**Kick-off: harvester head for thinning and small final felling**

Our dealers' customers, contractors with mid-size wheeled harvesters, want a head that grips a standing tree, fells it, strips it, measures it and cuts it to length. Dealers will fit and repair it with hand tools, so few kinds of wearing part should cover it.

**Work**
- 900 kg class: at most 1,000 kg with hoses and oil, without what it hangs from.
- Stems up to 1,000 kg. Butts up to 550 mm across at the cut, 450 mm from 0.6 m up. Tops held down to 100 mm.
- Feed with at least 20 kN and at least 3.5 m/s.
- Stumps no higher than 120 mm above the head's sole.
- No wider than 1.6 m fully open, to pass between standing trees.
- Turn at least 300° under the boom and tip down at least 110°. Raising torque 6.5 kNm at any angle.
- Log length read in steps of 5 mm or finer, and diameter.
- One million trees, in mud, wet bark and brush.

**Connections**
- The boom ends in a hollow section, 230 x 270 mm with 8 mm walls. We may weld to it, but the head must unbolt.
- Supply is 250 l/min at up to 280 bar, plus two lines from the carrier's own valve for turning the head. Electrics are 24 V and CAN.
- Dealers stock 0.404 inch harvester chain.

**Safety**
- Chain-shot guarding will be tested to ISO 11837.
- No single electrical fault may start a movement.

**Business**
- 150 heads a year, at a works cost of no more than €35,000 with all bought units.
- We cut, bend, weld, machine, grind, paint and assemble. Regular suppliers cover castings in iron, steel and aluminium, forgings, tube work, heat treatment, plating, moulded plastics and rubber, hydraulics and electronics.

---

**1. What loads the head**

- Feeding: 20 kN along the stem.
- Hanging: 900 kg of head and a 1,000 kg stem, 18.6 kN before jerks.
- Tilting: 6.5 kNm, also at the ends of travel.
- Gripping: once per tree, so a million load cycles. Weld fatigue, not plate strength, sets the frame's sections.

I allow 30 bar for line losses, so motors are sized at 250 bar.

**2. Two driven rollers, on arms that trail**

A third roller in the frame would add about 85 kg with its motor and leave 15 kg of the mass allowance. Two must do it:

- A 700 cm³ motor gives 700 cm³ x 25 MPa / 2π, less a tenth, = 2.5 kNm. On a 220 mm radius, two give 22.7 kN. Motors of 600 cm³ would give 19.5 kN and fail.
- 125 l/min each turns them at 179 rpm: 4.1 m/s.

The arms hang from pivots 305 mm above the rollers. With a 346 mm gap, feeding toward the saw pulls each roller inward with 11.4 kN x 167 mm = 1.9 kNm. Reverse feed loosens the grip by as much. On a 100 mm top it takes 11.4 kN x 290 mm = 3.3 of the cylinder's 6.5 kNm, which leaves 11 kN at the roller, and it would slip at full force. So the arm valve must go up to 250 bar in reverse; this is still to be set.

Each 63 mm cylinder pushes 50 kN at 160 bar, on 114 mm at least: 5.7 kNm, or 20 kN at the roller. Passing on 11.4 kN then takes a grip coefficient of 0.57, hence toothed bars that stand 11 mm above their feet. The gap runs from 21 to 517 mm.

A crossed tie rod makes both arms open alike, so one position sensor, in the left cylinder, reads diameter. With one roller blocked the rod carries up to 160 kN at 250 bar. At 50 x 25 mm and 647 mm between eyes it buckles at 320 kN.

**3. Knives that pass each other**

Two upper knives stand at different heights, with 5 mm between their blades, so they overlap on thin tops. A shorter lower knife closes above the saw deck. A sprung top knife follows the stem. The three powered knives have one 50/30 cylinder each, all alike: 33 kN at 170 bar on at least 47 mm gives 1.57 kNm.

**4. A saw low enough for the stump**

A motor that swings with the bar would drag its large hoses along. I fix it above the deck and run its 50 mm nose through the swing spindle, with the sprocket below. That puts the chain's underside 106 mm above the sole.

- The chain cuts from 177 to 856 mm off the pivot; a 550 mm butt needs 239 to 789 mm.
- 19 cm³ at 185 l/min turns at 9,740 rpm, and the 12-tooth sprocket drives the chain at 40 m/s.
- The 40/25 swing cylinder pulls 7.7 kN at 100 bar on at least 70 mm: 0.54 kNm.
- A bought hydraulic slide tensions the chain.
- A 10 mm wear-plate guard covers the swing and 10° more each way.

**5. One tilt cylinder beside the link**

Two smaller cylinders would load the pivot evenly, but cost more than one and need two more hoses. One 80/45 cylinder pushes 126 kN at 250 bar. Its lever is shortest at the two ends of travel: 65.5 mm, which gives 8.2 kNm before friction. A 70 mm bore would give 6.3 kNm.

The price is an off-centre load. At 280 bar the near bush takes 141 kN x 210.5/111 = 267 kN, or 97 MPa over 55 x 50 mm. That is too much for bronze, so the tilt bushes are hardened steel. At 250 bar and a friction coefficient of 0.1, the two bushes would take (239 + 113) kN x 0.1 x 27.5 mm = 1.0 kNm from the tilt. A lever of 52.8 mm, with 6.6 kNm before friction, would be left with 5.6 kNm. At 65.5 mm, 8.2 kNm less 1.0 kNm leaves 7.2 kNm. The cylinder's 35 mm pins together turn up to 1.4° per degree of tilt, and take up to 126 kN x 0.1 x 17.5 mm x 1.4 = 0.3 kNm more: 6.9 kNm. The longer lever costs a stroke of 260 mm instead of 230, and the friction is still to be measured: a coefficient of 0.15 would leave only 6.3 kNm, and lever or bore would have to grow.

The link is a closed box, 140 mm wide. Rubber pads stop it at both ends of its 125°, and a pin locks it for transport.

**6. Plates loaded in their own plane**

The frame is laser-cut, bent and welded from 450 HB wear plate, mostly 10 and 12 mm. S355 would serve the welds equally well but wears and dents sooner; it goes into covers, tank and bosses. Cutting needs no tooling for each shape, which suits 150 heads and the cost aim.

At 280 bar an arm cylinder pushes 87 kN. Cheeks held only by the deck and top plate would bend both. They stand instead on a 20 mm web that leads the push into face plate and rear wall. Each cheek sees 43.6 kN over 225 x 10 mm: 19 MPa shear, and 49 MPa bending on its 94 mm lever.

**7. One pin size for the dealer**

All main pivots but the tilt use 45 mm pins, and their replaceable flanged bushes are one bronze piece, twelve per head. Main pins are held by a flag and bolt. Cylinder pins have a head and a circlip. All but the measuring cylinder's two also have a flat against a keeper, so wear stays in the bushes.

**8. Valves on the head**

Valves on the carrier would send 18 work hoses down the boom. With a manifold behind the right door and the centre cover, pressure, return, drain and one cable come down instead.

The sealed module behind the left door drives 18 coils. With a common high-side switch, a low-side switch that shorts while the common one is closed would make its coil live. So each coil has a high-side and a low-side switch of its own. Two controllers work them, one each side, and each reads the driver's call for itself. If one switch shorts, the coil's other switch stays open until that coil is called, and the controllers stop all coils once they read the fault. It costs 36 coil cores, 16 through one 24-pin socket and 20 through another. Seven coils at 0.6 A draw 4.2 A, behind a 7 A fuse.

The hose bundle hangs outside and winds round the bought rotator. A hollow swivel isn't needed for 340°.

A 160 mm toothed wheel on a sprung-by-oil arm drives a 200-pulse encoder: 2.5 mm a step.

**9. Making**

- Frame, saw box, link, covers, rollers: laser-cut, bent or rolled, welded. Wear plate bends at four times its thickness or more. Pivot bores are finished after welding.
- Highly loaded welds: full penetration, toes ground by hand.
- Arms and knives: sand-cast steel with draft, machined at their seats. Knife edges are hardened and ground.
- Main and cylinder pins: turned 42CrMo4, induction hardened, ground; the measuring arm's three light pins are zinc plated instead.
- Manifold: milled and drilled C45. Module case: milled aluminium.
- Bought: cylinders, motors, rotator, cross link, valves, bar, chain, tensioner, sensors, bearings, hoses.

**10. Assembly and service**

1. Weld, machine and paint the frame; press in bushes.
2. Fit the measuring unit, then knife cylinders and knives.
3. Fit the shot guard, swing cylinder, spindle, saw motor, bar and chain.
4. Hang the arms with their motors; add cylinders, rollers and tie rod.
5. Fit manifold, module, hoses and covers.
6. Pin on the link with rotator and tilt cylinder, then hang the head from the bolted nose.

One M10 bolt opens each door. Bar bolts and sprocket are reached through the sole.

**11. Check against the brief**

| Target | Verdict |
|---|---|
| Mass 1,000 kg | 900 kg estimated; to be weighed |
| Stem 1,000 kg | to be tested; the rotator is rated at 100 kN |
| Butt 550 mm, stem 450 mm | chain reach and opening met: see above, and 517 mm between rollers; they touch a 450 mm stem at its middle, close to their front ends, and don't press it against the frame, so the knives' hold on it is to be tested |
| Top 100 mm | knives close on about 85 mm; to be tested |
| Feed 20 kN, 3.5 m/s | speed met: 4.1 m/s; the motors give 22.7 kN, but the rollers' grip on wet bark is to be tested |
| Stump 120 mm | met: 106 mm |
| Width 1.6 m | met: 1.45 m |
| Turn 300°, tip 110° | met: 340°, 125° |
| Tilt 6.5 kNm | to be tested: 8.2 kNm at the shortest lever, less an estimated 1.3 kNm of friction in bushes and cylinder pins, leaves 6.9 kNm; not for the full weld life, but once in a hundred trees |
| Length steps 5 mm; diameter | met: 2.5 mm, and a sensor |
| One million trees | missed if every tree needs the tilt's full pressure, which the welds bear about 90,000 times; otherwise to be tested |
| 280 bar; ISO 11837 | to be tested |
| No movement from one electrical fault | to be tested: a coil needs both of its own switches, on two controllers, so one shorted switch or one failed controller leaves it dead; a false call from the carrier would reach both, so its levers need a second signal, and its rotator valve needs the same check |
| €35,000 | not costed; served by two rollers, cut plate, shared pins, bushes and knife cylinders, and one tilt cylinder; quotes and work hours are still to be added up |
| Boom, supply, chain | met: flange welded to the 230 x 270 mm section, with four M16 bolts to undo; feeding takes 2 x 125 = 250 l/min; 24 V coils, CAN, 0.404 inch chain |

The tilt welds are the weak spot: an estimated 90,000 full-pressure stalls. So the controller keeps the tilt valve at 100 bar. That leaves 3.3 kNm before friction, against an estimated 1.4 kNm for raising the empty head. Weld life falls with the cube of the load, so at 100 bar the welds should bear 90,000 x 2.5³ = 1.4 million stalls. Full pressure comes only on the driver's call, once for every hundred trees; calls not used are saved up. A million trees then use 1/1.4 + 10,000/90,000 = 0.82 of the welds' life. A stronger link would be far heavier. Whether full pressure at one tree in a hundred is enough must be asked of the buyer; if not, link and tilt ears need thicker plate, to cut the weld stress by a factor of 2.2. The ground weld toes depend on the welder's hand, so each must be inspected. Hanging free, the empty head leans about 5° until it grips.

**12. Tests that hold up the release**

A stray movement or a cracked link could hurt someone. So before the first head goes out, each coil switch is to be shorted in turn, and the controller's limit and count of the tilt's pressure are to be tried. The tilt's friction is to be measured by then too. On a rig, the link's welds must bear a million stalls at 100 bar and 10,000 at full pressure, and the shot guard must pass ISO 11837.

design.py (build123d, millimetres) builds the pieces and their assembly, and ends with product, the parts list, where each made piece names the folder of its shop programs. Its other words: bodies: what moves as one, the first standing still; joins: how the copies of a body hold; joints: a tree, each at 0 in the pose drawn; stops: copies that meet at the end of a range; loops: pins that close a linkage; springs: their two ends; cables: drawn only; order: each copy with the way it comes from, and how far; show: about six seconds of the product at work; stands: false if it is held, hung or bolted down; mounted: what a wall, door or bench holds; part_of: the larger machine; yearly: how many are made in a year; spec: the ratings, loads, sizes and flows of such a product; drives: what moves each axis; tools: tool points with their payload. Part 1 of 5:

FILE: design.py
"""Two-roller harvester head of the 900 kg class, upright on its saw box, under the nose of a crane.

z runs up the stem, x across the head, y from the frame to the stem. The stem slides on y = 0.
"""

import math
from collections import namedtuple
from contextlib import contextmanager

from build123d import *


# Stock, and holes for screws
THIN, LIGHT, MEDIUM, PLATE, HEAVY, STOUT, THICK = 4, 6, 8, 10, 12, 15, 20
CLEAR = {3: 3.4, 4: 4.5, 6: 6.6, 8: 9, 10: 11, 12: 13.5, 16: 17.5}
TAPPED = {3: (2.5, 10, 7.5), 4: (3.3, 14, 11), 6: (5, 18, 14), 8: (6.8, 24, 19), 10: (8.5, 24, 18), 12: (10.2, 24, 17)}  # drill, its depth, thread's depth
BEND_R = {3: 6, THIN: 8, LIGHT: 14, PLATE: 23}
WEAR_BEND_R = {t: 4 * t for t in (MEDIUM, PLATE)}  # 450 HB plate bears this along its rolling direction too
WELD_GAP = 0.4
DRAFT, ROOT_R = 1.5, 2.5

# Main pivots: all but the tilt share one pin size and one bush
PIN_D, PIN_PLAY, PIN_STUB_D, PIN_STUB = 45, 0.05, 28, 10
BUSH_D, BUSH_PRESS, BUSH_L, BUSH_RIM, BUSH_FLANGE = 50, 0.08, 40, 8, 2.5
END_PLAY, SEAT_FIT = 0.5, 0.01  # ball bearings sit on k6 shafts and in M7 housings
THRUST = BUSH_FLANGE + END_PLAY
BOSS_D, BOSS_SHORT, BOSS_LONG = 80, 24, 129
FLAG_REACH, ARM_FLAG_ANGLE, TILT_FLAG_ANGLE, KNIFE_FLAG_ANGLE, SIDE_FLAG_ANGLE = 62, 70, 30, -10, -60
HEADED_PLAY, PIN_HEAD, PIN_RIM, PIN_TIP = 0.08, 6, 5, 6  # the cylinders' pins
PIN_FLAT, KEEPER, PIN_OUTLET_D = 2, (8, 20, PIN_HEAD), 4  # a flat on the head lies against a welded keeper
WRAPPED_BUSH, SHIM = (25, 28, 25), (25.1, 35, 2)  # ISO 3547 and DIN 988
GREASE_WAY_D, GREASE_WAY, GREASE_HOLE_D, GREASE_HOLE_AT = 9, 96, 5, (72, 85)

# Frame
WAIST = 105
FOOT_X, NOSE_X, WING_X, SHOULDER_X = 185, 50, 400, 440
BACK_Y, WALL_Y = -140, -170
BACK_TOP, WALL_BOTTOM = 655, 1000
SAW_DECK_Z, KNIFE_DECK_Z, TOP_Z = 215, 1159, 1396
DECK_TOP, FRAME_TOP = KNIFE_DECK_Z + HEAVY, TOP_Z + HEAVY
BACK_FACE, WALL_FACE = BACK_Y - PLATE, WALL_Y - PLATE
WING_ROOT, WING_TIP, WING_Z = -229, (-345, -120), (385, 552)
RIB_Z, RIB_WAYS, TILT_LUG_Z, TILT_LUG_TOE = (572, 490), [((40, -76), 88), ((-45, -76), 44)], 495, 30
PAD_Z, PAD_T, PAD_BOLTS, PAD_BASE, BACK_STRAP = (594, 512), 15, 82, 4, (150, 30, MEDIUM)
HATCH_X, HATCH_TOP, HATCH_BOLTS, HATCH_DRAIN = (-135, 103), 490, (-115, 85), (-25, -8)
WEB_X, WEB_WAY, WEB_WAY_R = 356, 42, 30  # the shoulder webs, and half the height of the knife cylinders' way through them
HORN_FOOT, HORN_X, HORN_TOP, HORN_R, HORN_LAND = 290, 425, 1320, 35, 6
EAR_HEEL_Z, EAR_KNEE, EAR_R = 545, (-186, 650), 150  # the tilt ears run out through slots in the back plate
TAB = 40
STRUT_X, STRUT_Z, TONGUE_Y = 20, (1346, 1384), -285  # behind the upright link's pad

# Saw box
BOX_TOP = 372
BOX_CORNER, BOX_ANGLE, BOX_LENGTH, BOX_LAP = (134, -265), 34, 735, 12
BOX_END = (712, 300)
BOX_FRONT = [BOX_END, (612, 372), (450, 358), (378, 290), (302, 108), (WAIST, 0)]
BOX_ROUND = 70
LAST_WINDOWS = (652, 686)  # they keep clear of the wide die that wear plate takes
BOX_WINDOWS, BOX_WINDOW_Z = [(62, 178), (278, 322), (364, 430), (540, 578)], (72, 190)
TAIL_X, TAIL_Y, TAIL_TOP, TAIL_TIP = (-165, 30), -335, 160, (-406, -112, 152)
TANK_TOP, TANK_BOSS_D, TANK_BOSS_L = 402, 22, 30
TANK_X, TANK_LEFT, TANK_SHAPE = -95, -215, [(-247, SAW_DECK_Z), (-234, 332), (BACK_FACE, 393)]
FILLER_X, FILLER_D, FILLER_H, FILLER_THREAD = -20, 50, 12, 36
FILLER_NECK = [(FILLER_D / 2, -LIGHT), (FILLER_D / 2, 0), (30, 0), (30, FILLER_H - 1), (29, FILLER_H)]
GUARD_BOLTS, WALL_HOLES = [(618, 176), (618, 60)], [((642, 340), 16), ((662, 305), 9), ((681, 305), 9)]  # the last holes keep clear of the die
GUARD_FROM, GUARD_STEP, GUARD_RETURN, GUARD_Z, GUARD_END_BOLT = 530, 650, 95, (30, 156, 196), (100, 93)

# Saw
SAW_AT, SAW_PARKED, SAW_SWING = (510, 215), 215.5, 87
BAR_Z, BAR_T, BAR_NOSE, BAR_NOSE_R, BAR_BELLY, BAR_SLOT = 107, 6, 815, 32, 50, 15  # it cuts from 177 to 856 mm: a stem of 630 has 20 to spare each way
CHAIN_PITCH, CHAIN_GAUGE, SPROCKET_TEETH, SPROCKET_R = 10.26, 2, 12, 36  # 0.404 inch harvester chain
HOLDER_Z, HOLDER_T, HOLDER_END, HOLDER_WIDE = 125, 15, 172, 84
SLEEVE_D, SLEEVE_BORE, SLEEVE_L = BAR_SLOT - 0.15, 12.2, BAR_T + HEAVY - 1
SAW_LEVER, SAW_LEVER_ANGLE, SAW_ANCHOR = 110, 134, (378, 122)
SAW_BEARING = (60, 95, 18)
SAW_HUB_D, SAW_HUB_L, SAW_HUB_BOLTS = 124, 46, 110
SPINDLE_D, SPINDLE_FLANGE, SPINDLE_NECK, SPINDLE_BORE, SPINDLE_BOLTS = 164, 15, 70, 50, 136
SAW_MOTOR_BOLTS, SAW_SHAFT_D, SPROCKET_GAP = 124, 25, 2  # the motor's nose fills the spindle, and bears the shaft right above the sprocket
BAR_BOLTS, BAR_PAD, BAR_OIL_AT, BAR_OIL_D, CATCHER_AT = (95, 135), (73, 155, -36, 36), (115, 32), 5, -88
TENSIONER_X, TENSIONER_H, TENSIONER_SCREWS, TENSIONER_PORTS = (66, 170), 22, [(x, y) for x in (78, 158) for y in (-31, 31)], [(160, 9), (160, -9)]
CARRIAGE_X, CARRIAGE_NECK, CHAIN_SLACK, CHAIN_STRETCH = (80, 150), 22, 10, 8  # the carriage runs in for a chain change, and out as the chain wears

# Tilt link
TILT_Y, TILT_Z, TILT_RANGE = -190, 745, 125
TILT_PIN_D, TILT_BUSH_D, TILT_BUSH_L, TILT_GROOVE = 55, 63, 50, (4, 1)
LOCK_AT, LOCK_STOWED, LOCK_FLAG_ANGLES = (-290, 880), (-131, 692), (-35, -85)  # the transport lock
LOCK_D, LOCK_BORE, LOCK_LINK_BORE, LOCK_BOSS_D, LOCK_BOSS_L = PIN_STUB_D, 28.5, 29, 44, 28
LINK_X, LINK_FRONT, LINK_REAR, LINK_KNEE, LINK_NECK, LINK_HUB_R, LINK_HUB_D = 70, -345, -440, 1058, 1480, 56, 90
LINK_FLANGE_X, LINK_RECESS, LINK_HUB_L = 100, 6, 2 * (WAIST - BOSS_SHORT - THRUST)
FLANGE_TAPER, FLANGE_FOOT, FLANGE_LIP = (70, 160), 345, 3  # the flange narrows beyond each bend
HEAD_X, HEAD_REAR, HEAD_BREAK, HEAD_Z, HEAD_EDGE, HEAD_SLOPE_Z = 189, -410, -180, 1585, -350, 1548
HEAD_TOP = HEAD_Z + THICK
TILT_CYLINDER_X, TILT_LEVER, TILT_LEVER_ANGLE, TILT_ANCHOR = -155, 142, 160.5, (-355, 1450)  # the push keeps 65.5 mm off the pivot at both ends of travel
ROD_D, HOOP_R, HOOP_ANGLE, HOOP_TAIL, HOOP_REAR = 16, 205, 110, 45, -430
GUIDE_AT, GUIDE_LEAN, GUIDE_R, GUIDE_RUNS = (-8, 1365), 18, 60, (82, 43, 32)
EYE_BOLTS = [(0, 1505), (-30, 1395)]

# Rotator, cross link and the crane's nose
ROTATOR_Y, ROTATOR_BOLTS, ROTATOR_SPLIT, ROTATOR_TOP = -170, 200, 1700, 1862  # all of them stand behind the face, clear of the tree
SIDE_PIN_Z, FORE_PIN_Z, BOOM_Z, BOOM_LENGTH = 1995, 2255, 2455, 235
BOOM_SECTION, BOOM_FLANGE, NOSE_GAP, EAR_GAP, EAR_T = (230, 270), 310, 104, 84, 30
BOOM_BOLTS, BOOM_RAIL_AT, NOSE_TOP = (270, 230), (138, 30), BOOM_Z - 2 * THICK

# Roller arms and rollers
ARM_X, ARM_Z, ARM_Y, ARM_L = 340, 1065, -15, 305
ARM_POSE, ARM_CLOSED, ARM_OPEN = 10, -21, 27
ARM_R, ARM_FLAT, ARM_RIM, ARM_DEPTH, ARM_FLOOR, ARM_PAD = 174, 116, 21, 85, 17, 3
ARM_HUB_R, ARM_HUB_L, ARM_NECK_R = 49, 152, 53
ARM_EYE, ARM_TOP_PIN, ARM_CYLINDER_Y, ARM_FORK = (182, -208), (470, 1285), -57, 36
CLEVIS_SEAT_D, CLEVIS_SEAT = 50, 2  # spot faces for the pin's head and circlip
ARM_COVER_BOLTS, ARM_COVER_Z, ARM_LIFT_AT = [(35, -115), (-100, -205), (-22, -457)], 88, (78, -88)
TIE_LEVER, TIE_ANGLES, TIE_Z, TIE_SEAT_D = 110, {1: 104, -1: 248}, 96, 86
TIE_T, TIE_WIDE, TIE_EYE_R, TIE_BUSH = 25, 50, 32, (35, 39, 25)
MOTOR_SPIGOT, MOTOR_BOLTS, MOTOR_D, MOTOR_FLANGE_Y = 130, 170, 224, 150
MOTOR_PORTS, MOTOR_DRAIN, MOTOR_PORT_Z, MOTOR_TURN = (20, -20), 66, 48, -30 - ARM_CLOSED
MOTOR_BACK, MOTOR_ELBOW_H = 76, 52
ROLLER_D, ROLLER_W, ROLLER_Y, ROLLER_BARS, BAR_HIGH, ROLLER_RIM = 440, 240, 8, 32, 20, 28
ROLLER_BOLTS, ROLLER_PILOT = 160, 100
DRUM_R = ROLLER_D / 2 - BAR_HIGH

# Knives
KNIFE_X, KNIFE_Y, KNIFE_Z = 175, -35, {1: 1186, -1: 1291}
KNIFE_OPEN, KNIFE_CLOSE = 43, 60  # the tips open to 645 mm; closed, all three knives hold a top of 85 mm
COVER_R, KNIFE_H, KNIFE_WALL = 205, 100, 19
Knife = namedtuple("Knife", "side arc lever")  # the blade's ends and the lever, in degrees on a right-handed one
RIGHT_KNIFE, LEFT_KNIFE, LOWER_KNIFE = Knife(1, (-40, 100), -100), Knife(-1, (-40, 100), -100), Knife(-1, (-40, 52), -116)
KNIFE_HUB_R, KNIFE_HUB_L, KNIFE_PARTING, KNIFE_RIB, KNIFE_LEVER = 40, 90, 38, 28, 88
KNIFE_ANCHOR, LUG_REACH, LUG_FOOT, LUG_TOE, LUG_GAP = (214, -115), 55, (-28, 58), 40, 34
PIN_WAY_D = 38  # the cylinders' pins go in through the decks
EDGE_LAND, EDGE_ANGLE, EDGE_GROUND, CAST_LAND = 1, 55, 7.5, 4
LOW_KNIFE_AT, LOW_KNIFE_POSE, LOW_KNIFE_RANGE, LOW_ANCHOR_X = (-250, -25), 30, (-72, 30), 143
LOW_KNIFE_Z = SAW_DECK_Z + BOSS_SHORT + THRUST
BRACKET_Z = LOW_KNIFE_Z + KNIFE_HUB_L + THRUST + BOSS_SHORT - HEAVY

# Top knife
TOP_PIVOT, TOP_HOUSING_D, TOP_HOUSING_Z, TOP_HOUSING_L = (-395, 20), 96, 1372, 80
TOP_R, TOP_SPAN, TOP_STANDS, TOP_BLADE_Z = 260, 114, 25, (1412, 1545)
TOP_HUB_Z, TOP_HUB_L, TOP_RIB = TOP_HOUSING_Z + TOP_HOUSING_L + THRUST, 42, 34
TOP_PARTING = TOP_HUB_Z + TOP_HUB_L / 2
TOP_BACK, TOP_TAIL, TOP_TRAVEL, STOP_X, TAIL_GAP = -35, 28, 3.6, 228, 1.5
TOP_JIG_HOLE, JIG_HOLE_D = (220, -25), 6
SPRING_X, SPRING_D, SPRING_WIRE, SPRING_COILS, SPRING_FREE, SPRING_FITTED = 120, 56, 8, 8, 152, 135
SPRING_GUIDE = [(10, -PLATE), (10, 0), (18, 0), (18, 52), (14, 60)]
SENSOR_SCREWS, SENSOR_DEPTH, SENSOR_WAY, GROMMET_D = 82, 25, (407, 1344), 26

# Measuring wheel
WHEEL_PIVOT, WHEEL_ARM, WHEEL_LEVER, WHEEL_SWING = (-56, 1080), 150, 50, 10
WHEEL_D, WHEEL_TEETH, WHEEL_BOLTS, WHEEL_PILOT = 160, 30, 58, 25
WHEEL_ARM_X, WHEEL_ARM_T, WHEEL_X, WHEEL_BEARING = -31, 25, 6, (20, 47, 14)  # two 6204 take 2.9 and 1.4 kN, and bear 6.5
WHEEL_HUB_D, WHEEL_HUB_L, WHEEL_HUB_BORE = 68, 42, 42
WHEEL_TUBE_D, WHEEL_TUBE_L, WHEEL_ANCHOR_Y = 42, 184, -248
CAP_D, CAP_L, CAP_BORE, CAP_DEPTH, CAP_HOLE, CAP_SCREWS, ENCODER_SCREWS = WHEEL_HUB_D, 28, 31, 24, 10, 58, 21

# Covers
COVER_T, COVER_ROUND, COVER_Y, COVER_X, COVER_TOP, COVER_BOTTOM = 3, 12, -320, 445, 1390, 1040
COVER_CHAMFER, COVER_LOCK_X = (50, 55), 250
VENT_X, VENT_Z, TAB_HOLE = (300, 335, 370), 1298, (264, 1002)
HINGE_AT, HINGE_Z, HINGE_H, HINGE_D = (465, -175), (1062, 1231), 105, 30
HINGE_L, HINGE_BORE, DOOR_OPEN = HINGE_H - 2 * (THIN + END_PLAY), 12.5, 134
CENTRE_X, CENTRE_Y, CENTRE_BOLTS, CENTRE_PAD_Z = (-100, 76), LINK_FRONT + PLATE + PAD_T, [(x, y) for x in (-75, 55) for y in (-110, -152)], 1365
CENTRE_SCREW = (100, 1257)

# Manifold and module
BLOCK_X, BLOCK_T, BLOCK_Z, SUPPLY_X, SUPPLY_Y = (26, 428), 70, (1124, 1270), 322, -221
# A cartridge seals under its hexagon and on three lands, each smaller than the one above. outlet: how far behind it port B lies
Cartridge = namedtuple("Cartridge", "piece bores thread pitch neck flats coil outlet")
LARGE, SMALL = Cartridge("Motor valve", (29, 27, 25), 33, 2, 16, 36, 38, 12), Cartridge("Cylinder valve", (20, 18, 16), 24, 1.5, 10, 27, 33, 8)
VALVE_X = {"left feed": 60, "saw motor": 105, "saw swing": 145, "lower knife": 180, "tilt": 215, "measuring arm": 250, "upper knives": 285, "right feed": 365, "arms": 405}
MOTOR_VALVES = {"left feed": 22, "right feed": 22, "saw motor": 27}
COIL_SOCKETS = {1: ("saw motor", "saw swing", "left feed", "right feed"), 2: ("lower knife", "tilt", "measuring arm", "upper knives", "arms")}
VALVES = {name: LARGE if name in MOTOR_VALVES else SMALL for name in VALVE_X}
VALVE_Y, VALVE_H, COIL_H, NECK_H = WALL_FACE - 21, 86, 36, 19
CAVITY_THREAD, CAVITY_MOUTH, CAVITY_STEPS, CAVITY_LEAD, CAVITY_LEAD_ANGLE = 11.5, 15, (58, 80, 120), 0.8, 30
GALLERY_Y, GALLERY_Z, PORT_A_Z, GALLERY_D, GALLERY_PLUG = VALVE_Y - 14, (1240, 1184), 1212, 22, 24  # return and pressure
RETURN_BREAK = 3  # the return port's tap drill opens its gallery this deep, so that no skin stays between them
SHOCK_Y, SHOCK_THREAD, SHOCK_D, SHOCK_L = VALVE_Y - 28, 16, 12, 47
# Ports are ISO 9974-1: the fitting's ring seals on the milled face
PORT, INLET, DRAIN, PILOT, PILOT_AT = {name: MOTOR_VALVES.get(name, 14) for name in VALVES}, 33, 14, 10, (162.5, -224)
# Hose fittings by their port: the thread's pitch and length, flats, bore, the hose's outside, and the length
Fitting = namedtuple("Fitting", "pitch stud flats bore hose length")
FITTINGS = {10: Fitting(1, 8, 14, 4, 8, 30), 14: Fitting(1.5, 12, 19, 7.5, 15, 34), 22: Fitting(1.5, 14, 27, 14, 24, 46), 27: Fitting(2, 16, 32, 17, 28, 52), 33: Fitting(2, 18, 41, 22, 38, 60)}
BLOCK_BOLTS = [(x, 1135) for x in (38, 232.5, 387)]
MODULE_AT, MODULE_SIZE, MODULE_FLOOR, MODULE_WALL, MODULE_FOOT, MODULE_ROUND = (-308, 1300), (170, 116, 44), 5, 7, 144, 13
MOUNT_H, MOUNT_PITCH, LID_PITCH, BOARD_PITCH = 15, (70, 130), (160, 106), (130, 84)
CORD_D, GROOVE_W, GROOVE_DEPTH, GROOVE_OUT = 2, 2.5, 1.5, 3  # the lid squeezes the O-ring by a quarter
BOARD_SIZE, BOARD_HOLE_D, BOARD_Z, BOARD_POST, SOCKET_Y, SOCKET_Z = (140, 94, 1.6), 3.2, 14, 18, (-36, -12, 12, 36), 30
HEADER_X, HEADER_PITCH = 51, 23.3
CLAMP_SCREWS, CLAMP_REACH, CLAMP_FOOT, CLAMP_R, TRUNK_D = [(-100, 1346), (-100, 1262)], 15, 2, 7.5, 9

# Cylinders: the base pin is the origin, the rod points to +x, the pins lie along z.
# ports: (x, angle about the axis from +y, None or the way an elbow points)
Ram = namedtuple("Ram", "bore rod stroke closed tube pin eye wide neck head fork ports")
KNIFE_RAM = Ram(50, 30, 140, 318, 60, 25, 26, 32, 34, 72, (30, 54, 58), [(184, 135, None), (224, 135, None)])
ARM_RAM = Ram(63, 32, 140, 343, 73, 25, 26, 32, 48, 36, None, [(68, 90, (0.8, -0.6, 0)), (100, 90, (0.8, -0.6, 0))])
TILT_RAM = Ram(80, 45, 260, 591, 92, 35, 35, 46, 64, 135, None, [(124, -20, (-1, 0, 0)), (124, 20, (-1, 0, 0))])
SAW_RAM = Ram(40, 25, 155, 302, 50, 20, 20, 24, 26, 45, None, [(48, 90, None), (76, 90, None)])  # the end of its stroke parks the bar
WHEEL_RAM = Ram(32, 16, 18, 183, 40, 16, 14, 48, 20, 32, (26, 42, 24), [(32, 180, None), (54, 180, None)])  # the ends of its stroke stop the measuring arm
PORT_STAND, PORT_DEPTH, GUARD_STAND, GUARD_BOSSES = 14, 19, 11, {ARM_RAM.bore: (150, 255), TILT_RAM.bore: (130, 340)}
CIRCLIPS = {16: (15.2, 1), 20: (19, 1.2), 25: (23.9, 1.2), 35: (33, 1.5), 45: (42.5, 1.75), 60: (57, 2)}  # DIN 471
HEXAGONS = {8: (13, 5.3), 10: (16, 6.4), 12: (18, 7.5), 16: (24, 10)}  # ISO 4017
SOCKETS = {3: (5.5, 2.5), 4: (7, 3), 6: (10, 5), 8: (13, 6), 10: (16, 8), 16: (24, 14)}  # ISO 4762

EYE = "about this point"
CUT = Mode.SUBTRACT
UP = (Align.CENTER, Align.CENTER, Align.MIN)
DOWN = (Align.CENTER, Align.CENTER, Align.MAX)
X, Y, Z = Vector(1, 0, 0), Vector(0, 1, 0), Vector(0, 0, 1)


def polar(radius, angle, centre=(0, 0)):
    return centre[0] + radius * math.cos(math.radians(angle)), centre[1] + radius * math.sin(math.radians(angle))


def ring_of(count, circle, first=0, centre=(0, 0)):
    return [polar(circle / 2, first + 360 * k / count, centre) for k in range(count)]


def corners_of(pitch):
    return [(i * pitch[0] / 2, j * pitch[1] / 2) for i in (-1, 1) for j in (-1, 1)]


def both_sides(*half):
    return [*half, *[(-c[0], *c[1:]) for c in reversed(half)]]


def handed(side, corners):
    return [(side * c[0], *c[1:]) for c in corners]


def on_wall(along, out=0):
    """A point of the saw box's slanting wall, measured along its inner face and outward from it."""
    return polar(out, BOX_ANGLE - 90, polar(along, BOX_ANGLE, BOX_CORNER))


def beside(p, q, along, left):
    """A place in plan beside the line from p to q, and turned along it."""
    return Location(p, math.degrees(math.atan2(q[1] - p[1], q[0] - p[0]))) * Pos(along, left)


def on_bar(along, behind):
    """A point beside the parked saw bar."""
    return polar(behind, SAW_PARKED + 90, polar(along, SAW_PARKED, SAW_AT))


def on_heel(along):
    """A point (y, z) of the link's heel, which lies on the pads when the head is tilted down."""
    stand = BACK_FACE - PAD_T - TILT_Y
    return polar(along, 270 - TILT_RANGE, polar(stand, 360 - TILT_RANGE, (TILT_Y, TILT_Z)))


def heel_at(y):
    return on_heel((y - on_heel(0)[0]) / math.cos(math.radians(270 - TILT_RANGE)))


def outline(*corners):
    """A face through corners: (u, v) is sharp, (u, v, r) is rounded, (u, v, r, EYE) runs round that point."""
    points = [Vector(c[0], c[1]) for c in corners]
    sense = math.copysign(1, sum(a.cross(b).Z for a, b in zip(points, points[1:] + points[:1])))
    eyes = [sense * c[2] if len(c) > 3 else 0 for c in corners]
    sides = []
    for a, b, ra, rb in zip(points, points[1:] + points[:1], eyes, eyes[1:] + eyes[:1]):
        way = (b - a).normalized().rotate(Axis.Z, math.degrees(math.asin((ra - rb) / (b - a).length)))
        sides.append([a + way.cross(Z) * ra, b + way.cross(Z) * rb, way])
    for k, c in enumerate(corners):
        if len(c) == 3:
            back = c[2] * math.tan(math.radians(sides[k - 1][2].get_angle(sides[k][2])) / 2)
            sides[k - 1][1] -= sides[k - 1][2] * back
            sides[k][0] += sides[k][2] * back
    edges = []
    for (start, end, way), following in zip(sides, sides[1:] + sides[:1]):
        edges.append(Edge.make_line(start, end))
        if (following[0] - end).length > 1e-6:
            edges.append(Edge.make_tangent_arc(end, way, following[0]))
    face = Face(Wire(edges))
    return face if face.normal_at().Z > 0 else -face


def window(u0, u1, v0, v1, radius):
    return outline((u0, v0, radius), (u1, v0, radius), (u1, v1, radius), (u0, v1, radius))


def half_section(*corners):
    """Half a section (radius, z), to be turned about z."""
    return Plane.XZ * outline(*corners)


def folded(t, radius, facets, neighbour=(), relief=0):
    """Plate of thickness t, bent to facets that give its outer face; the first runs anticlockwise, seen from outside.

    A facet is bent from the first earlier one that shares an edge with it. Other shared edges, also those
    with the facets of a neighbour, are weld seams. A fourth number rounds a free corner.
    """
    rings, normals, trims, bends = [list(f) for f in (*facets, *neighbour)], [], [[] for _ in (*facets, *neighbour)], []
    sides = lambda ring: [(p[:3], q[:3]) for p, q in zip(ring, ring[1:] + ring[:1])]
    for k, ring in enumerate(rings):
        shared = [(i, p, q) for i in range(min(k, len(facets))) for p, q in sides(rings[i]) if {(p, q), (q, p)} & set(sides(ring))]
        if shared and shared[0][1:] in sides(ring):
            ring.reverse()
        normals.append(sum((Vector(p).cross(Vector(q)) for p, q in sides(ring)), Vector()).normalized())
        for n, (i, p, q) in enumerate(shared):
            p, q, angle = Vector(p), Vector(q), normals[i].get_angle(normals[k])
            convex, bent = normals[k].dot((q - p).cross(normals[i])) > 0, n == 0 and k < len(facets)
            back = (radius * bent + t * convex) * math.tan(math.radians(angle) / 2) + (0 if bent or k >= len(facets) else WELD_GAP / 2)
            trims[i].append((p, q, back))
            trims[k].append((q, p, back))
            if bent:
                bends.append((i, k, p, q, back, angle, convex))
    faces = []
    for ring, normal, cuts in zip(rings[: len(facets)], normals, trims):
        plane = Plane(ring[0][:3], x_dir=Vector(ring[1][:3]) - Vector(ring[0][:3]), z_dir=normal)
        face = plane * outline(*[(*tuple(plane.to_local_coords(Vector(p[:3])))[:2], *p[3:]) for p in ring])
        for p, q, back in cuts:
            strip = Plane((p + q) / 2, x_dir=q - p, z_dir=normal) * Face.make_rect((q - p).length + 4 * back + t, 2 * back)
            face = max(face.cut(strip).faces(), key=lambda f: f.area)
        faces.append(face)
    solids = [Solid.extrude(face, -normal * t) for face, normal in zip(faces, normals)]
    for i, k, p, q, back, angle, convex in bends:
        way = (q - p).normalized()
        spans = [[(v.center() - p).dot(way) for v in faces[j].vertices() if abs((v.center() - p).cross(way).length - back) < 1e-4] for j in (i, k)]
        root = p - way.cross(normals[i]) * back
        a, b = root + way * (max(map(min, spans)) + relief), root + way * (min(map(max, spans)) - relief)
        cut = Face(Wire.make_polygon([a, b, b - normals[i] * t, a - normals[i] * t]))
        solids.append(Solid.revolve(cut, angle, Axis(a - normals[i] * (radius + t), way) if convex else Axis(a + normals[i] * radius, -way)))
    return solids[0].fuse(*solids[1:])


def upright(plan, z0, z1):
    """The facets of an upright wall along a plan, its outer face to the right."""
    return [[(*p, z0), (*q, z0), (*q, z1), (*p, z1)] for p, q in zip(plan, plan[1:])]


def facing(point, way, toward=None):
    """A place whose z points this way."""
    return Location(Plane(Vector(point), x_dir=toward, z_dir=way))


def across(y, side=1, t=0):
    """For a plate sketched in x and z, with its front at y; side -1 turns it over for the left."""
    return facing((0, y - t * (side < 0), 0), -Y * side, X * side)


def lengthwise(x):
    """For a plate sketched in y and z, with its left face at x."""
    return facing((x, 0, 0), X, Y)


# Places worked out from the sizes
TILT_EYE = polar(TILT_LEVER, 90 + TILT_LEVER_ANGLE, (TILT_Y, TILT_Z))
ROLLER_AT = (0, -ARM_L)
ARM_FLAG_BOLT = polar(FLAG_REACH, ARM_FLAG_ANGLE, (ARM_X, ARM_Z))
COVER_CENTRE = (-KNIFE_X, COVER_R - KNIFE_Y)
TOP_CENTRE = (-TOP_PIVOT[0], TOP_R + TOP_STANDS - TOP_PIVOT[1])
SPRING_SEAT_Y = TOP_BACK - SPRING_FITTED
STOP_Y = (TOP_PIVOT[1] + (TOP_BACK - TOP_PIVOT[1]) / math.cos(math.radians(TOP_TRAVEL)) - (STOP_X + THICK - TOP_PIVOT[0]) * math.tan(math.radians(TOP_TRAVEL)), TOP_BACK + TOP_TAIL)
WHEEL_RAM_X, WHEEL_RAM_Z = WHEEL_ARM_X + WHEEL_ARM_T / 2, WHEEL_PIVOT[1] + WHEEL_LEVER
SAW_RAM_Z = HOLDER_Z + HOLDER_T + END_PLAY + SAW_RAM.wide / 2
SAW_FORK, SAW_LEVER_AT = SAW_RAM.wide + 2 * END_PLAY, polar(SAW_LEVER, SAW_LEVER_ANGLE)
ANCHOR_BOSS_D, ANCHOR_BOSS_L = 40, SAW_DECK_Z - SAW_RAM_Z - SAW_FORK / 2
SAW_LUG_Z = SAW_RAM_Z - SAW_FORK / 2 - HEAVY
WHEEL_HUB_X = WHEEL_ARM_X + WHEEL_ARM_T - WHEEL_HUB_L
ARM_PLACE = {s: facing((s * ARM_X, ARM_Y, ARM_Z), -Y, X) * Rot(0, 0, s * ARM_POSE) for s in (1, -1)}
TIE_FORK = TIE_T + 2 * END_PLAY
TIE_PLACE = {s: ARM_PLACE[s] * Location((0, 0, TIE_Z), 90 - s * (90 - TIE_ANGLES[s])) for s in (1, -1)}
TIE_ENDS = {s: (TIE_PLACE[s] * Pos(TIE_LEVER, 0, PLATE + TIE_FORK / 2)).position for s in (1, -1)}
TIE_L = (TIE_ENDS[1] - TIE_ENDS[-1]).length
TANK_REAR, TANK_ROOF = (Plane((0, (p[0] + q[0]) / 2, (p[1] + q[1]) / 2), x_dir=X, z_dir=X.cross(Vector(0, q[0] - p[0], q[1] - p[1]))).offset(LIGHT) for p, q in zip(TANK_SHAPE, TANK_SHAPE[1:]))
FILLER_AT = Location(TANK_REAR) * Pos(FILLER_X, 0)
HATCH_PLACES = [place for x in HATCH_BOLTS for place in (facing((x, BACK_FACE, HATCH_TOP - 18), -Y), Location(TANK_ROOF) * Pos(x + 12 * (x < 0), -8))]
BOX_WALL = Plane((*on_wall(0), 0), x_dir=(*polar(1, BOX_ANGLE), 0), z_dir=(*polar(1, BOX_ANGLE - 90), 0))
END_RUN = Vector(*BOX_END) - Vector(*on_wall(BOX_LENGTH))
END_WALL = Plane((*on_wall(BOX_LENGTH), 0), x_dir=END_RUN, z_dir=END_RUN.cross(Z))
GUARD_PLACES = [Location(BOX_WALL) * Pos(*p) for p in GUARD_BOLTS] + [Location(END_WALL) * Pos(*GUARD_END_BOLT)]
OIL_PUMP_AT, OIL_HOLE_AT = (-185, 245), polar(105, SAW_PARKED - SAW_SWING / 2 - 5, SAW_AT)  # the tensioner's hoses come down just past mid swing
LID_TABS = [beside(on_wall(0), on_wall(BOX_LENGTH), along, TAB / 2) for along in (230, 685)] + [beside(*BOX_FRONT[k : k + 2], along, LIGHT + TAB / 2) for k, along in ((1, 84), (4, 102))]
LEVER_EYE = {knife: handed(knife.side, [polar(KNIFE_LEVER, knife.lever)])[0] for knife in (RIGHT_KNIFE, LEFT_KNIFE, LOWER_KNIFE)}
KNIFE_EYES = {s: (polar(KNIFE_LEVER, 90 - s * (90 - knife.lever), (s * KNIFE_X, KNIFE_Y)), (-s * KNIFE_ANCHOR[0], KNIFE_ANCHOR[1])) for s, knife in ((1, RIGHT_KNIFE), (-1, LEFT_KNIFE))}
BLOCK_REAR = WALL_FACE - BLOCK_T


# ---------------------------------------------------------------- Frame: a weldment of high-strength plate


def make_face_plate():
    """The stem slides on it: narrow at the waist, with a window for the measuring wheel, and wings for the arm pins that run up as horns to the shoulder webs."""
    horn = [(HORN_X, DECK_TOP + HORN_R, 100), (WEB_X + THICK + 2 * HORN_LAND, HORN_TOP, HORN_LAND), (WEB_X - HORN_LAND, HORN_TOP, HORN_LAND), (WEB_X - HORN_LAND, DECK_TOP, HORN_R), (HORN_FOOT, DECK_TOP), (HORN_FOOT, KNIFE_DECK_Z)]
    flare = [(WAIST, 860, 200), (195, 990, 120), (ARM_X, ARM_Z, 58, EYE), *horn, (NOSE_X, KNIFE_DECK_Z), (NOSE_X, TOP_Z)]
    foot = [(-WAIST, 470, 100), (-FOOT_X, BRACKET_Z + 2 * HEAVY, 30), (-FOOT_X, SAW_DECK_Z), (WAIST, SAW_DECK_Z)]
    with BuildPart() as plate:
        with BuildSketch():
            add(outline(*both_sides(*flare), *foot))
            add(outline(*both_sides((32, 842, 15), (84, 880, 25), (84, 1035, 20))), mode=CUT)
            add(window(-FOOT_X - 20, -WAIST - 20, LOW_KNIFE_Z - 6, BRACKET_Z - 1, 8), mode=CUT)  # the lower knife closes through it
            for side in (1, -1):
                with Locations((side * ARM_X, ARM_Z)):
                    Circle((BOSS_D + WELD_GAP) / 2, mode=CUT)
                with Locations(*handed(side, [ARM_FLAG_BOLT])):
                    Circle(CLEAR[12] / 2, mode=CUT)
        extrude(amount=HEAVY)
    return plate.part


def make_wing_doubler():
    """Thickens a wing round the arm pin, and takes the flag's bolt."""
    with BuildPart() as plate:
        with BuildSketch():
            add(outline((ARM_X, ARM_Z, 52, EYE), (ARM_FLAG_BOLT[0] + 4, ARM_FLAG_BOLT[1], 24, EYE), (200, 1112, 10, EYE)))
            with Locations((ARM_X, ARM_Z)):
                Circle((BOSS_D + WELD_GAP) / 2, mode=CUT)
            with Locations(ARM_FLAG_BOLT):
                Circle(6, mode=CUT)
        extrude(amount=HEAVY)
    return plate.part


def make_side_plate():
    """A side of the waist, with the ear for the tilt pin and the transport lock."""
    flags = [polar(FLAG_REACH, angle, at) for at, angle in zip((LOCK_AT, LOCK_STOWED, (TILT_Y, TILT_Z)), (*LOCK_FLAG_ANGLES, TILT_FLAG_ANGLE))]
    with BuildPart() as plate:
        with BuildSketch():
            add(outline((-HEAVY, SAW_DECK_Z), (-HEAVY, KNIFE_DECK_Z), (WALL_Y, KNIFE_DECK_Z), (WALL_Y, 895, 30), (*LOCK_AT, 34, EYE), (TILT_Y, TILT_Z, 62, EYE), (*EAR_KNEE, EAR_R), (BACK_FACE - LIGHT, EAR_HEEL_Z), (BACK_Y, EAR_HEEL_Z), (BACK_Y, SAW_DECK_Z)))
            add(window(BACK_Y - 20, -26, 238, BOX_TOP - 6, 15), mode=CUT)  # lower knife cylinder and saw hoses
            add(window(-152, -116, 988, 1140, 8), mode=CUT)  # tie rod
            for places, d in (([(TILT_Y, TILT_Z)], BOSS_D + WELD_GAP), ([LOCK_AT], LOCK_BOSS_D + WELD_GAP), ([LOCK_STOWED], LOCK_BORE), ([WHEEL_PIVOT], WRAPPED_BUSH[0]), ([(WHEEL_PIVOT[0], WHEEL_RAM_Z)], 32), (flags, 12)):
                with Locations(*places):
                    Circle(d / 2, mode=CUT)
        extrude(amount=HEAVY)
    return plate.part


def make_waist_rib():
    """Takes the tilt cylinder's push across the waist. The hoses run through it."""
    with BuildPart() as plate:
        with BuildSketch():
            add(outline(*both_sides((WAIST - HEAVY, BACK_Y), (WAIST - HEAVY, -HEAVY))))
            for at, d in RIB_WAYS:
                with Locations(at):
                    Circle(d / 2, mode=CUT)
        extrude(amount=HEAVY)
    return plate.part


def make_back_plate():
    """Closes the waist below the tilt pin; its wing shields the lower knife."""
    root = [(WING_ROOT, BACK_FACE, z) for z in WING_Z]
    inner, outer = WAIST - HEAVY - WELD_GAP, -WAIST - WELD_GAP
    slots = [(WAIST, EAR_HEEL_Z), *both_sides((inner, EAR_HEEL_Z), (inner, BACK_TOP)), (outer, EAR_HEEL_Z), (outer, BACK_TOP)]
    back = [(TANK_LEFT, SAW_DECK_Z), (LOW_ANCHOR_X + 80, SAW_DECK_Z), (LOW_ANCHOR_X + 80, BOX_TOP), (BOX_CORNER[0], BOX_TOP), (BOX_CORNER[0], TANK_TOP), (WAIST, TANK_TOP), *slots, (-205, BACK_TOP), (WING_ROOT + 12, 585)]
    rise = (WING_TIP[1] - BACK_FACE) / (WING_TIP[0] - WING_ROOT)
    wing = [(x, BACK_FACE + rise * (x - WING_ROOT), z) for x, z in ((WING_TIP[0] + 25, WING_Z[0]), (WING_TIP[0], WING_Z[0] + 30), (WING_TIP[0], WING_Z[1] - 35), (WING_TIP[0] + 35, WING_Z[1]))]
    with BuildPart() as plate:
        add(folded(PLATE, WEAR_BEND_R[PLATE], [[*[(x, BACK_FACE, z) for x, z in back], root[1], root[0], (TANK_LEFT, BACK_FACE, WING_Z[0] - 20)], [root[0], *wing, root[1]]]))
        with BuildSketch(across(BACK_Y)):
            add(window(-75, 55, TANK_SHAPE[2][1] + 28, HATCH_TOP - 12, 15))  # to reach the hoses
            with Locations(*[(x * PAD_BOLTS / 2, z) for x in (-1, 1) for z in PAD_Z]):
                Circle(4)
            with Locations(*[(x, HATCH_TOP - 18) for x in HATCH_BOLTS]):
                Circle(5)
        extrude(amount=PLATE, mode=CUT)
    return plate.part


def make_back_strap():
    """Stiffens the back plate between the stop pads."""
    with BuildPart() as bar:
        Box(*BACK_STRAP, align=UP)
    return bar.part


def make_back_gusset():
    with BuildPart() as plate:
        extrude(outline((-WAIST, -20), (-WAIST - 15, -20), (-210, BACK_Y + 35), (-210, BACK_Y), (-WAIST, BACK_Y)), HEAVY)
    return plate.part


def make_shoulder_wall():
    """The back of the knife housing. It carries the rear arm bosses, the manifold, the module and the cover hinges."""
    tabs = [c for z in HINGE_Z for c in ((SHOULDER_X, z + 12), (HINGE_AT[0] - HINGE_D / 2, z + 12), (HINGE_AT[0] - HINGE_D / 2, z + HINGE_H - 12), (SHOULDER_X, z + HINGE_H - 12))]
    with BuildPart() as plate:
        with BuildSketch():
            add(outline(*both_sides((WAIST + 20, WALL_BOTTOM, 40), (230, 1030, 80), (ARM_X, ARM_Z, 52, EYE), (SHOULDER_X, 1058), *tabs, (SHOULDER_X, TOP_Z))))
            add(window(-48, 48, 1250, 1322, 15), mode=CUT)  # knife hoses
            add(window(WHEEL_RAM_X - 24, WHEEL_RAM_X + 24, WHEEL_RAM_Z - 26, WHEEL_RAM_Z + 25, 8), mode=CUT)
            for side in (1, -1):
                with Locations((side * ARM_X, ARM_Z)):
                    Circle((BOSS_D + WELD_GAP) / 2, mode=CUT)
            mounts = [(MODULE_AT[0] + x, MODULE_AT[1] + z) for x, z in corners_of(MOUNT_PITCH)]
            for places, d in (([(TIE_ENDS[1].X, TIE_ENDS[1].Z)], TIE_BUSH[0] + 2 * PIN_RIM + 3), (BLOCK_BOLTS, 10), (mounts + CLAMP_SCREWS, 6), (handed(-1, [SENSOR_WAY]), GROMMET_D)):
                with Locations(*places):
                    Circle(d / 2, mode=CUT)
        extrude(amount=PLATE)
    return plate.part


def knife_lobes(*bosses):
    """The front edge of a deck, from right to left, swelling round the knife pins."""
    return [c for x in bosses for c in ((x + 70, 0, 20), (x, KNIFE_Y, 54, EYE), (x - 70, 0, 20))]


def make_knife_deck():
    notch = [(NOSE_X + WELD_GAP, 0), (NOSE_X + WELD_GAP, -HEAVY), (-NOSE_X - WELD_GAP, -HEAVY), (-NOSE_X - WELD_GAP, 0)]
    step = [(WING_X, -HEAVY), (HORN_FOOT - WELD_GAP, -HEAVY), (HORN_FOOT - WELD_GAP, 0)]
    with BuildPart() as plate:
        with BuildSketch():
            add(outline((-WING_X, WALL_Y), (WING_X, WALL_Y), *step, *knife_lobes(KNIFE_X), *notch, *knife_lobes(-KNIFE_X), *handed(-1, step[::-1])))
            add(window(138, WING_X + 20, WALL_Y - 20, -96, 10), mode=CUT)  # the tie rod's fork swings in it
            with Locations((KNIFE_X, KNIFE_Y), (-KNIFE_X, KNIFE_Y)):
                Circle((BOSS_D + WELD_GAP) / 2, mode=CUT)
            with Locations(polar(FLAG_REACH, KNIFE_FLAG_ANGLE, (KNIFE_X, KNIFE_Y))):
                Circle(6, mode=CUT)
            with Locations(KNIFE_EYES[1][1]):
                Circle(PIN_WAY_D / 2, mode=CUT)
        extrude(amount=HEAVY)
    return plate.part


def make_top_plate():
    flag = polar(FLAG_REACH, KNIFE_FLAG_ANGLE, (-KNIFE_X, KNIFE_Y))
    with BuildPart() as plate:
        with BuildSketch():
            add(outline(*reversed(both_sides((SHOULDER_X, WALL_FACE, 10), (75, WALL_FACE, 15), (2 * STRUT_X, TONGUE_Y, 8))), (SHOULDER_X, -20, 15), (STOP_X + 50, 22, 20), (KNIFE_X - 35, 22, 20), (KNIFE_X - 70, 0, 20), *knife_lobes(-KNIFE_X), (-305, 0, 30), (*TOP_PIVOT, 62, EYE), (-SHOULDER_X, -60)))
            for places, d in (([(KNIFE_X, KNIFE_Y), (-KNIFE_X, KNIFE_Y)], BOSS_D + WELD_GAP), ([TOP_PIVOT], TOP_HOUSING_D + WELD_GAP), ([flag], 12), (CENTRE_BOLTS, 10), (KNIFE_EYES[-1], PIN_WAY_D)):
                with Locations(*places):
                    Circle(d / 2, mode=CUT)
        extrude(amount=HEAVY)
    return plate.part


def make_stop_strut():
    """Leads the blow of the rising link from its pad into the top plate and the wall."""
    rear = CENTRE_Y + PLATE
    with BuildPart() as plate:
        extrude(outline((WALL_FACE, STRUT_Z[0] - 16), (WALL_FACE, TOP_Z), (TONGUE_Y, TOP_Z), (rear, STRUT_Z[1]), (rear, STRUT_Z[0])), HEAVY)
    return plate.part


def shoulder_cheek():
    """Stands on its shoulder web over the whole height, and reaches out to the arm cylinder's top pin."""
    inner = WEB_X + THICK
    with BuildPart() as plate:
        with BuildSketch():
            add(outline((inner, DECK_TOP), (WING_X, DECK_TOP), (WING_X + 22, 1252, 25), (*ARM_TOP_PIN, 33, EYE), (495, 1335, 30), (SHOULDER_X - 10, TOP_Z), (inner, TOP_Z)))
            with Locations(ARM_TOP_PIN):
                Circle(ARM_RAM.pin / 2, mode=CUT)
            with Locations(SENSOR_WAY):
                Circle(GROMMET_D / 2, mode=CUT)
        extrude(amount=PLATE)
    return plate.part


def make_front_cheek():
    return shoulder_cheek()


def make_rear_cheek():
    return shoulder_cheek()


def shoulder_web(side):
    """Carries the arm cylinder's push in its own plane from the cheeks to face plate and wall, so that deck and top plate don't bend"""
    rear, front = (ARM_CYLINDER_Y + s * (LUG_GAP / 2 + PLATE) for s in (-1, 1))
    middle = KNIFE_Z[side] + KNIFE_PARTING
    sill = middle - WEB_WAY if side < 0 else DECK_TOP - 2 * WEB_WAY_R  # the right way is open below, for the tie rod's fork
    with BuildPart() as plate:
        with BuildSketch():
            add(outline((WALL_Y, DECK_TOP), (-HEAVY, DECK_TOP), (-HEAVY, TOP_Z), (WALL_Y, TOP_Z)))
            add(window(WALL_Y - 2 * WEB_WAY_R, rear, sill, middle + WEB_WAY, WEB_WAY_R), mode=CUT)
            if side < 0:
                add(window(front, front + 4 * WEB_WAY_R, HORN_TOP, TOP_Z + 2 * WEB_WAY_R, WEB_WAY_R), mode=CUT)  # round the top knife's housing and sensor
        extrude(amount=THICK)
    return plate.part


def make_right_shoulder_web():
    return shoulder_web(1)


def make_left_shoulder_web():
    return shoulder_web(-1)


def make_nose_guard():
    """Keeps brush off the knife cylinders."""
    with BuildPart() as plate:
        Box(60, TOP_Z - DECK_TOP, LIGHT, align=(Align.MIN, Align.MIN, Align.CENTER))
    return plate.part


def make_knife_bracket():
    with BuildPart() as plate:
        with BuildSketch():
            add(outline((-WAIST, -HEAVY), (-FOOT_X - 2, -HEAVY), (*LOW_KNIFE_AT, 54, EYE), (TANK_LEFT, BACK_Y), (-WAIST, BACK_Y)))
            with Locations(LOW_KNIFE_AT):
                Circle((BOSS_D + WELD_GAP) / 2, mode=CUT)
            with Locations(polar(FLAG_REACH, KNIFE_FLAG_ANGLE, LOW_KNIFE_AT)):
                Circle(6, mode=CUT)
            with Locations(polar(KNIFE_LEVER, LOW_KNIFE_POSE + 180 - LOWER_KNIFE.lever, LOW_KNIFE_AT)):
                Circle(PIN_WAY_D / 2, mode=CUT)
        extrude(amount=HEAVY)
    return plate.part


def lug(reach, radius, hole, t, foot=None):
    """An eye for a pin at the origin, on a foot at y = -reach."""
    low, high = foot or (-radius, radius)
    with BuildPart() as plate:
        with BuildSketch():
            add(outline((low, -reach), (high, -reach), (0, 0, radius, EYE)))
            Circle(hole / 2, mode=CUT)
        extrude(amount=t)
    return plate.part


def make_knife_lug():
    """Its inner toe runs out past the tank side, which stands stiff behind the back plate."""
    inner, outer = LUG_FOOT
    toe = [(inner, THIN - LUG_REACH, LUG_TOE - THIN), (inner - LUG_TOE, THIN - LUG_REACH), (inner - LUG_TOE, -LUG_REACH)]
    with BuildPart() as plate:
        with BuildSketch():
            add(outline(*toe, (outer, -LUG_REACH), (0, 0, 28, EYE)))
            Circle(KNIFE_RAM.pin / 2, mode=CUT)
        extrude(amount=PLATE)
    return plate.part


def make_anchor_rib():
    """Ties the foot of the lower knife's lugs to the deck."""
    top = LOW_KNIFE_Z + KNIFE_PARTING + LUG_GAP / 2 + PLATE
    with BuildPart() as plate:
        extrude(outline((BACK_Y, SAW_DECK_Z), (BACK_Y + 85, SAW_DECK_Z), (BACK_Y + 25, top), (BACK_Y, top)), HEAVY)
    return plate.part


def make_knife_bridge():
    """An upper knife cylinder's lug. It spans from the wall to the other knife's long boss, so the push bends neither."""
    inner, outer = LUG_FOOT
    with BuildPart() as plate:
        with BuildSketch():
            add(outline((inner, -LUG_REACH), (outer, -LUG_REACH), (12, 70), (inner, 70)))
            with Locations((KNIFE_X - KNIFE_ANCHOR[0], KNIFE_Y - KNIFE_ANCHOR[1])):
                Circle((BOSS_D + WELD_GAP) / 2, mode=CUT)
            Circle(KNIFE_RAM.pin / 2, mode=CUT)
        extrude(amount=PLATE)
    return plate.part


def make_tilt_lug():
    """Its foot ends blunt over the lower gusset, so that the push doesn't gather in a point."""
    reach, low = BACK_FACE - TILT_EYE[0], TILT_EYE[1] - TILT_LUG_Z
    with BuildPart() as plate:
        with BuildSketch():
            add(outline((TILT_EYE[1] - BACK_TOP, -reach), (low, -reach), (low, TILT_LUG_TOE - reach, 15), (0, 0, 40, EYE)))
            Circle(TILT_RAM.pin / 2, mode=CUT)
        extrude(amount=STOUT)
    return plate.part

def make_wheel_lug():
    return lug(WALL_FACE - WHEEL_ANCHOR_Y, 20, WHEEL_RAM.pin + 0.3, PLATE, (-24, 24))


def boss(length, outside=BOSS_D, bore=PIN_D):
    with BuildPart() as ring:
        Cylinder(outside / 2, length, align=UP)
        Hole(bore / 2)
        chamfer(ring.edges().filter_by(GeomType.CIRCLE), 0.5)
    return ring.part


def make_short_boss():
    return boss(BOSS_SHORT)


def make_long_boss():
    return boss(BOSS_LONG)


def make_tilt_boss():
    return boss(BOSS_SHORT, bore=TILT_PIN_D)


def make_lock_boss():
    return boss(LOCK_BOSS_L, LOCK_BOSS_D, LOCK_BORE)


def make_hinge_barrel():
    return boss(HINGE_L, HINGE_D, HINGE_BORE)


def make_top_housing():
    with BuildPart() as housing:
        add(boss(TOP_HOUSING_L, TOP_HOUSING_D, BUSH_D))
        for p in ring_of(2, SENSOR_SCREWS):
            add(tapped(facing((*p, 0), -Z), 6), mode=CUT)
    return housing.part


def make_knife_stop():
    """The top knife's tail swings in its window, and leans on sill or lintel when a branch strikes."""
    (rear, front), half = STOP_Y, TOP_RIB / 2 + TAIL_GAP
    with BuildPart() as plate:
        with BuildSketch():
            add(outline((rear - 28, FRAME_TOP), (front + 28, FRAME_TOP), (front + 18, TOP_PARTING + half + 20, 12), (rear - 18, TOP_PARTING + half + 20, 12)))
            add(window(rear, front, TOP_PARTING - half, TOP_PARTING + half, TAIL_GAP), mode=CUT)
        extrude(amount=THICK)
    return plate.part


def make_spring_seat():
    with BuildPart() as plate:
        with BuildSketch():
            add(outline((-42, FRAME_TOP - TOP_PARTING), (42, FRAME_TOP - TOP_PARTING), (0, 0, 32, EYE)))
            Circle(SPRING_GUIDE[0][0] + WELD_GAP / 2, mode=CUT)
        extrude(amount=PLATE)
    return plate.part


def make_spring_guide():
    with BuildPart() as guide:
        revolve(half_section((0, -PLATE), *SPRING_GUIDE, (0, SPRING_GUIDE[-1][1])))
    return guide.part


def make_bolt_tab():
    with BuildPart() as plate:
        with BuildSketch():
            add(outline((-TAB / 2, -TAB / 2), (TAB / 2, -TAB / 2), (TAB / 2, TAB / 2, 12), (-TAB / 2, TAB / 2, 12)))
            Circle(5, mode=CUT)
        extrude(amount=PLATE)
    return plate.part


# ---------------------------------------------------------------- Saw box and chain oil tank

TAIL_KNEES = [(x, TAIL_Y, TAIL_TOP) for x in TAIL_X]
TAIL_RIGHT = (*BOX_CORNER, SAW_DECK_Z)
TAIL_LEFT = (TAIL_X[0] + (TAIL_TIP[0] - TAIL_X[0]) * (BOX_CORNER[1] - TAIL_Y) / (TAIL_TIP[1] - TAIL_Y), BOX_CORNER[1], SAW_DECK_Z)
DECK_LEFT = (-322, -30, SAW_DECK_Z)
TAIL_FACETS = [
    [(TAIL_X[0], TAIL_Y, MEDIUM), (TAIL_X[1], TAIL_Y, MEDIUM), TAIL_KNEES[1], TAIL_KNEES[0]],
    [(TAIL_X[1], TAIL_Y, MEDIUM), (*BOX_CORNER, MEDIUM), TAIL_RIGHT, TAIL_KNEES[1]],
    [(*TAIL_TIP[:2], MEDIUM), (TAIL_X[0], TAIL_Y, MEDIUM), TAIL_KNEES[0], TAIL_LEFT, TAIL_TIP],
]
DECK_FACETS = [
    [TAIL_LEFT, TAIL_RIGHT, (*on_wall(BOX_LENGTH), SAW_DECK_Z, WEAR_BEND_R[MEDIUM]), (*BOX_END, SAW_DECK_Z), *[(*p, SAW_DECK_Z, BOX_ROUND) for p in BOX_FRONT[1:-1]], (WAIST, 0, SAW_DECK_Z), (-FOOT_X, 0, SAW_DECK_Z), (-225, 32, SAW_DECK_Z, 30), (-300, 32, SAW_DECK_Z, 30), DECK_LEFT],
    [TAIL_LEFT, *TAIL_KNEES, TAIL_RIGHT],
    [TAIL_LEFT, DECK_LEFT, TAIL_TIP],
]


def make_saw_deck():
    """The roof of the saw slot: the frame stands on it, and its tail slopes down round the bar's tip."""
    with BuildPart() as plate:
        add(folded(PLATE, WEAR_BEND_R[PLATE], DECK_FACETS, TAIL_FACETS))
        with BuildSketch(Plane.XY.offset(SAW_DECK_Z)):
            for places, d in (([SAW_AT], SPINDLE_NECK + 0.5), (ring_of(4, SPINDLE_BOLTS, SAW_PARKED + 45, SAW_AT), 10), ([on_bar(*SAW_ANCHOR)], ANCHOR_BOSS_D + WELD_GAP), ([OIL_HOLE_AT], GROMMET_D)):
                with Locations(*places):
                    Circle(d / 2)
            add(outline(*[(*on_bar(SAW_ANCHOR[0] - along, SAW_ANCHOR[1] - 8), 19, EYE) for along in (52, 105)]))  # swing hoses
        extrude(amount=-PLATE, mode=CUT)
    return plate.part


def make_saw_tail():
    """The faceted guard round the tip of the parked bar."""
    left = Plane((TAIL_X[0], TAIL_Y, 0), x_dir=(TAIL_X[0] - TAIL_TIP[0], TAIL_Y - TAIL_TIP[1], 0), z_dir=(TAIL_Y - TAIL_TIP[1], TAIL_TIP[0] - TAIL_X[0], 0))
    with BuildPart() as plate:
        add(folded(PLATE, WEAR_BEND_R[PLATE], TAIL_FACETS, DECK_FACETS[1:]))
        with BuildSketch(left):
            add(outline((-255, 92, 12), (-130, 100, 15), (-95, 172, 15), (-225, 150, 25)))
            add(window(-235, -150, 28, 52, 11))
        extrude(amount=-PLATE, mode=CUT)
    return plate.part


def make_saw_wall():
    """The long slanting wall with the debris windows, turned forward at the motor's end."""
    with BuildPart() as plate:
        add(folded(MEDIUM, WEAR_BEND_R[MEDIUM], upright([BOX_END, on_wall(BOX_LENGTH), on_wall(-BOX_LAP)], MEDIUM, BOX_TOP)))
        with BuildSketch(BOX_WALL):
            for start, stop in BOX_WINDOWS:
                add(window(start, stop, *BOX_WINDOW_Z, 15))
            add(window(*LAST_WINDOWS, 158, 194, 14))
            add(outline((LAST_WINDOWS[0] - 2, 28, 6), (LAST_WINDOWS[1], 28, 6), (LAST_WINDOWS[1], 110, 6)))
            for at, d in WALL_HOLES:
                with Locations(at):
                    Circle(d / 2)
        extrude(amount=MEDIUM, mode=CUT)
        with Locations(*GUARD_PLACES):
            Hole(CLEAR[12] / 2, MEDIUM)
    return plate.part


def make_saw_front():
    """Rounds the motor's room toward the stem."""
    start, end = (tuple(beside(p, q, back, 0).position)[:2] for p, q, back in ((*BOX_FRONT[:2], 5), (*BOX_FRONT[:-3:-1], 0.2)))
    with BuildPart() as plate:
        add(folded(LIGHT, BOX_ROUND - LIGHT, upright([start, *BOX_FRONT[1:-1], end], SAW_DECK_Z, BOX_TOP)))
    return plate.part


def make_saw_sole():
    front = [(BOX_END[0] + 8, BOX_END[1] + 4, 20), *[(*p, BOX_ROUND) for p in BOX_FRONT[1:]], (-340, -20, 40)]
    with BuildPart() as plate:
        with BuildSketch():
            add(outline((TAIL_X[0], TAIL_Y, 20), (TAIL_X[1], TAIL_Y, 20), on_wall(-BOX_LAP - 20), on_wall(-BOX_LAP, MEDIUM), (*on_wall(BOX_LENGTH + 5, MEDIUM), 20), *front, (*TAIL_TIP[:2], 10)))
            add(outline((*SAW_AT, 85, EYE), (*on_bar(BAR_BOLTS[1], 0), 45, EYE)), mode=CUT)  # a key reaches sprocket and bar bolts
            add(outline((*on_bar(270, 40), 50, EYE), (*on_bar(470, 70), 70, EYE)), mode=CUT)  # sawdust falls out
        extrude(amount=MEDIUM)
    return plate.part


def make_saw_lid():
    with BuildPart() as plate:
        with BuildSketch():
            add(outline((WAIST + 1, BACK_Y + 1), (BOX_CORNER[0] + 1, BACK_Y + 1), on_wall(6, MEDIUM), (*on_wall(BOX_LENGTH + 5, MEDIUM), 20), (BOX_END[0] + 7, BOX_END[1], 20), *[(*p, BOX_ROUND) for p in BOX_FRONT[1:-1]], (WAIST + 1, 0)))
            with Locations(*LID_TABS):
                Circle(CLEAR[10] / 2, mode=CUT)
        extrude(amount=THIN)
    return plate.part


def make_anchor_boss():
    return boss(ANCHOR_BOSS_L, ANCHOR_BOSS_D, SAW_RAM.pin)


def make_saw_lug():
    """Under the swing cylinder's eye, on a pier of the wall."""
    return lug(-BOX_WALL.to_local_coords(Vector(*on_bar(*SAW_ANCHOR))).Z, 22, SAW_RAM.pin, HEAVY, (-26, 22))


def make_oil_tank():
    """Chain oil: three facets that lean on deck and back plate."""
    foot, knee, top = [(BOX_CORNER[0] - STOUT, *p) for p in TANK_SHAPE]
    left_foot, left_knee, heel = (TANK_X, *TANK_SHAPE[0]), (TANK_X, *TANK_SHAPE[1]), (TANK_LEFT + 12, BACK_FACE, SAW_DECK_Z)
    flank = (Vector(left_knee) - Vector(left_foot)).cross(Vector(heel) - Vector(left_foot))
    left_top = (heel[0] - flank.Z / flank.X * (top[2] - SAW_DECK_Z), *top[1:])
    with BuildPart() as plate:
        add(folded(LIGHT, BEND_R[LIGHT], [[left_knee, knee, foot, left_foot], [left_knee, knee, top, left_top], [left_foot, left_knee, left_top, heel]]))
        with Locations(FILLER_AT):
            Hole((FILLER_D + WELD_GAP) / 2, LIGHT)
        with Locations(*HATCH_PLACES[1::2]):
            Hole((TANK_BOSS_D + WELD_GAP) / 2, LIGHT)
    return plate.part
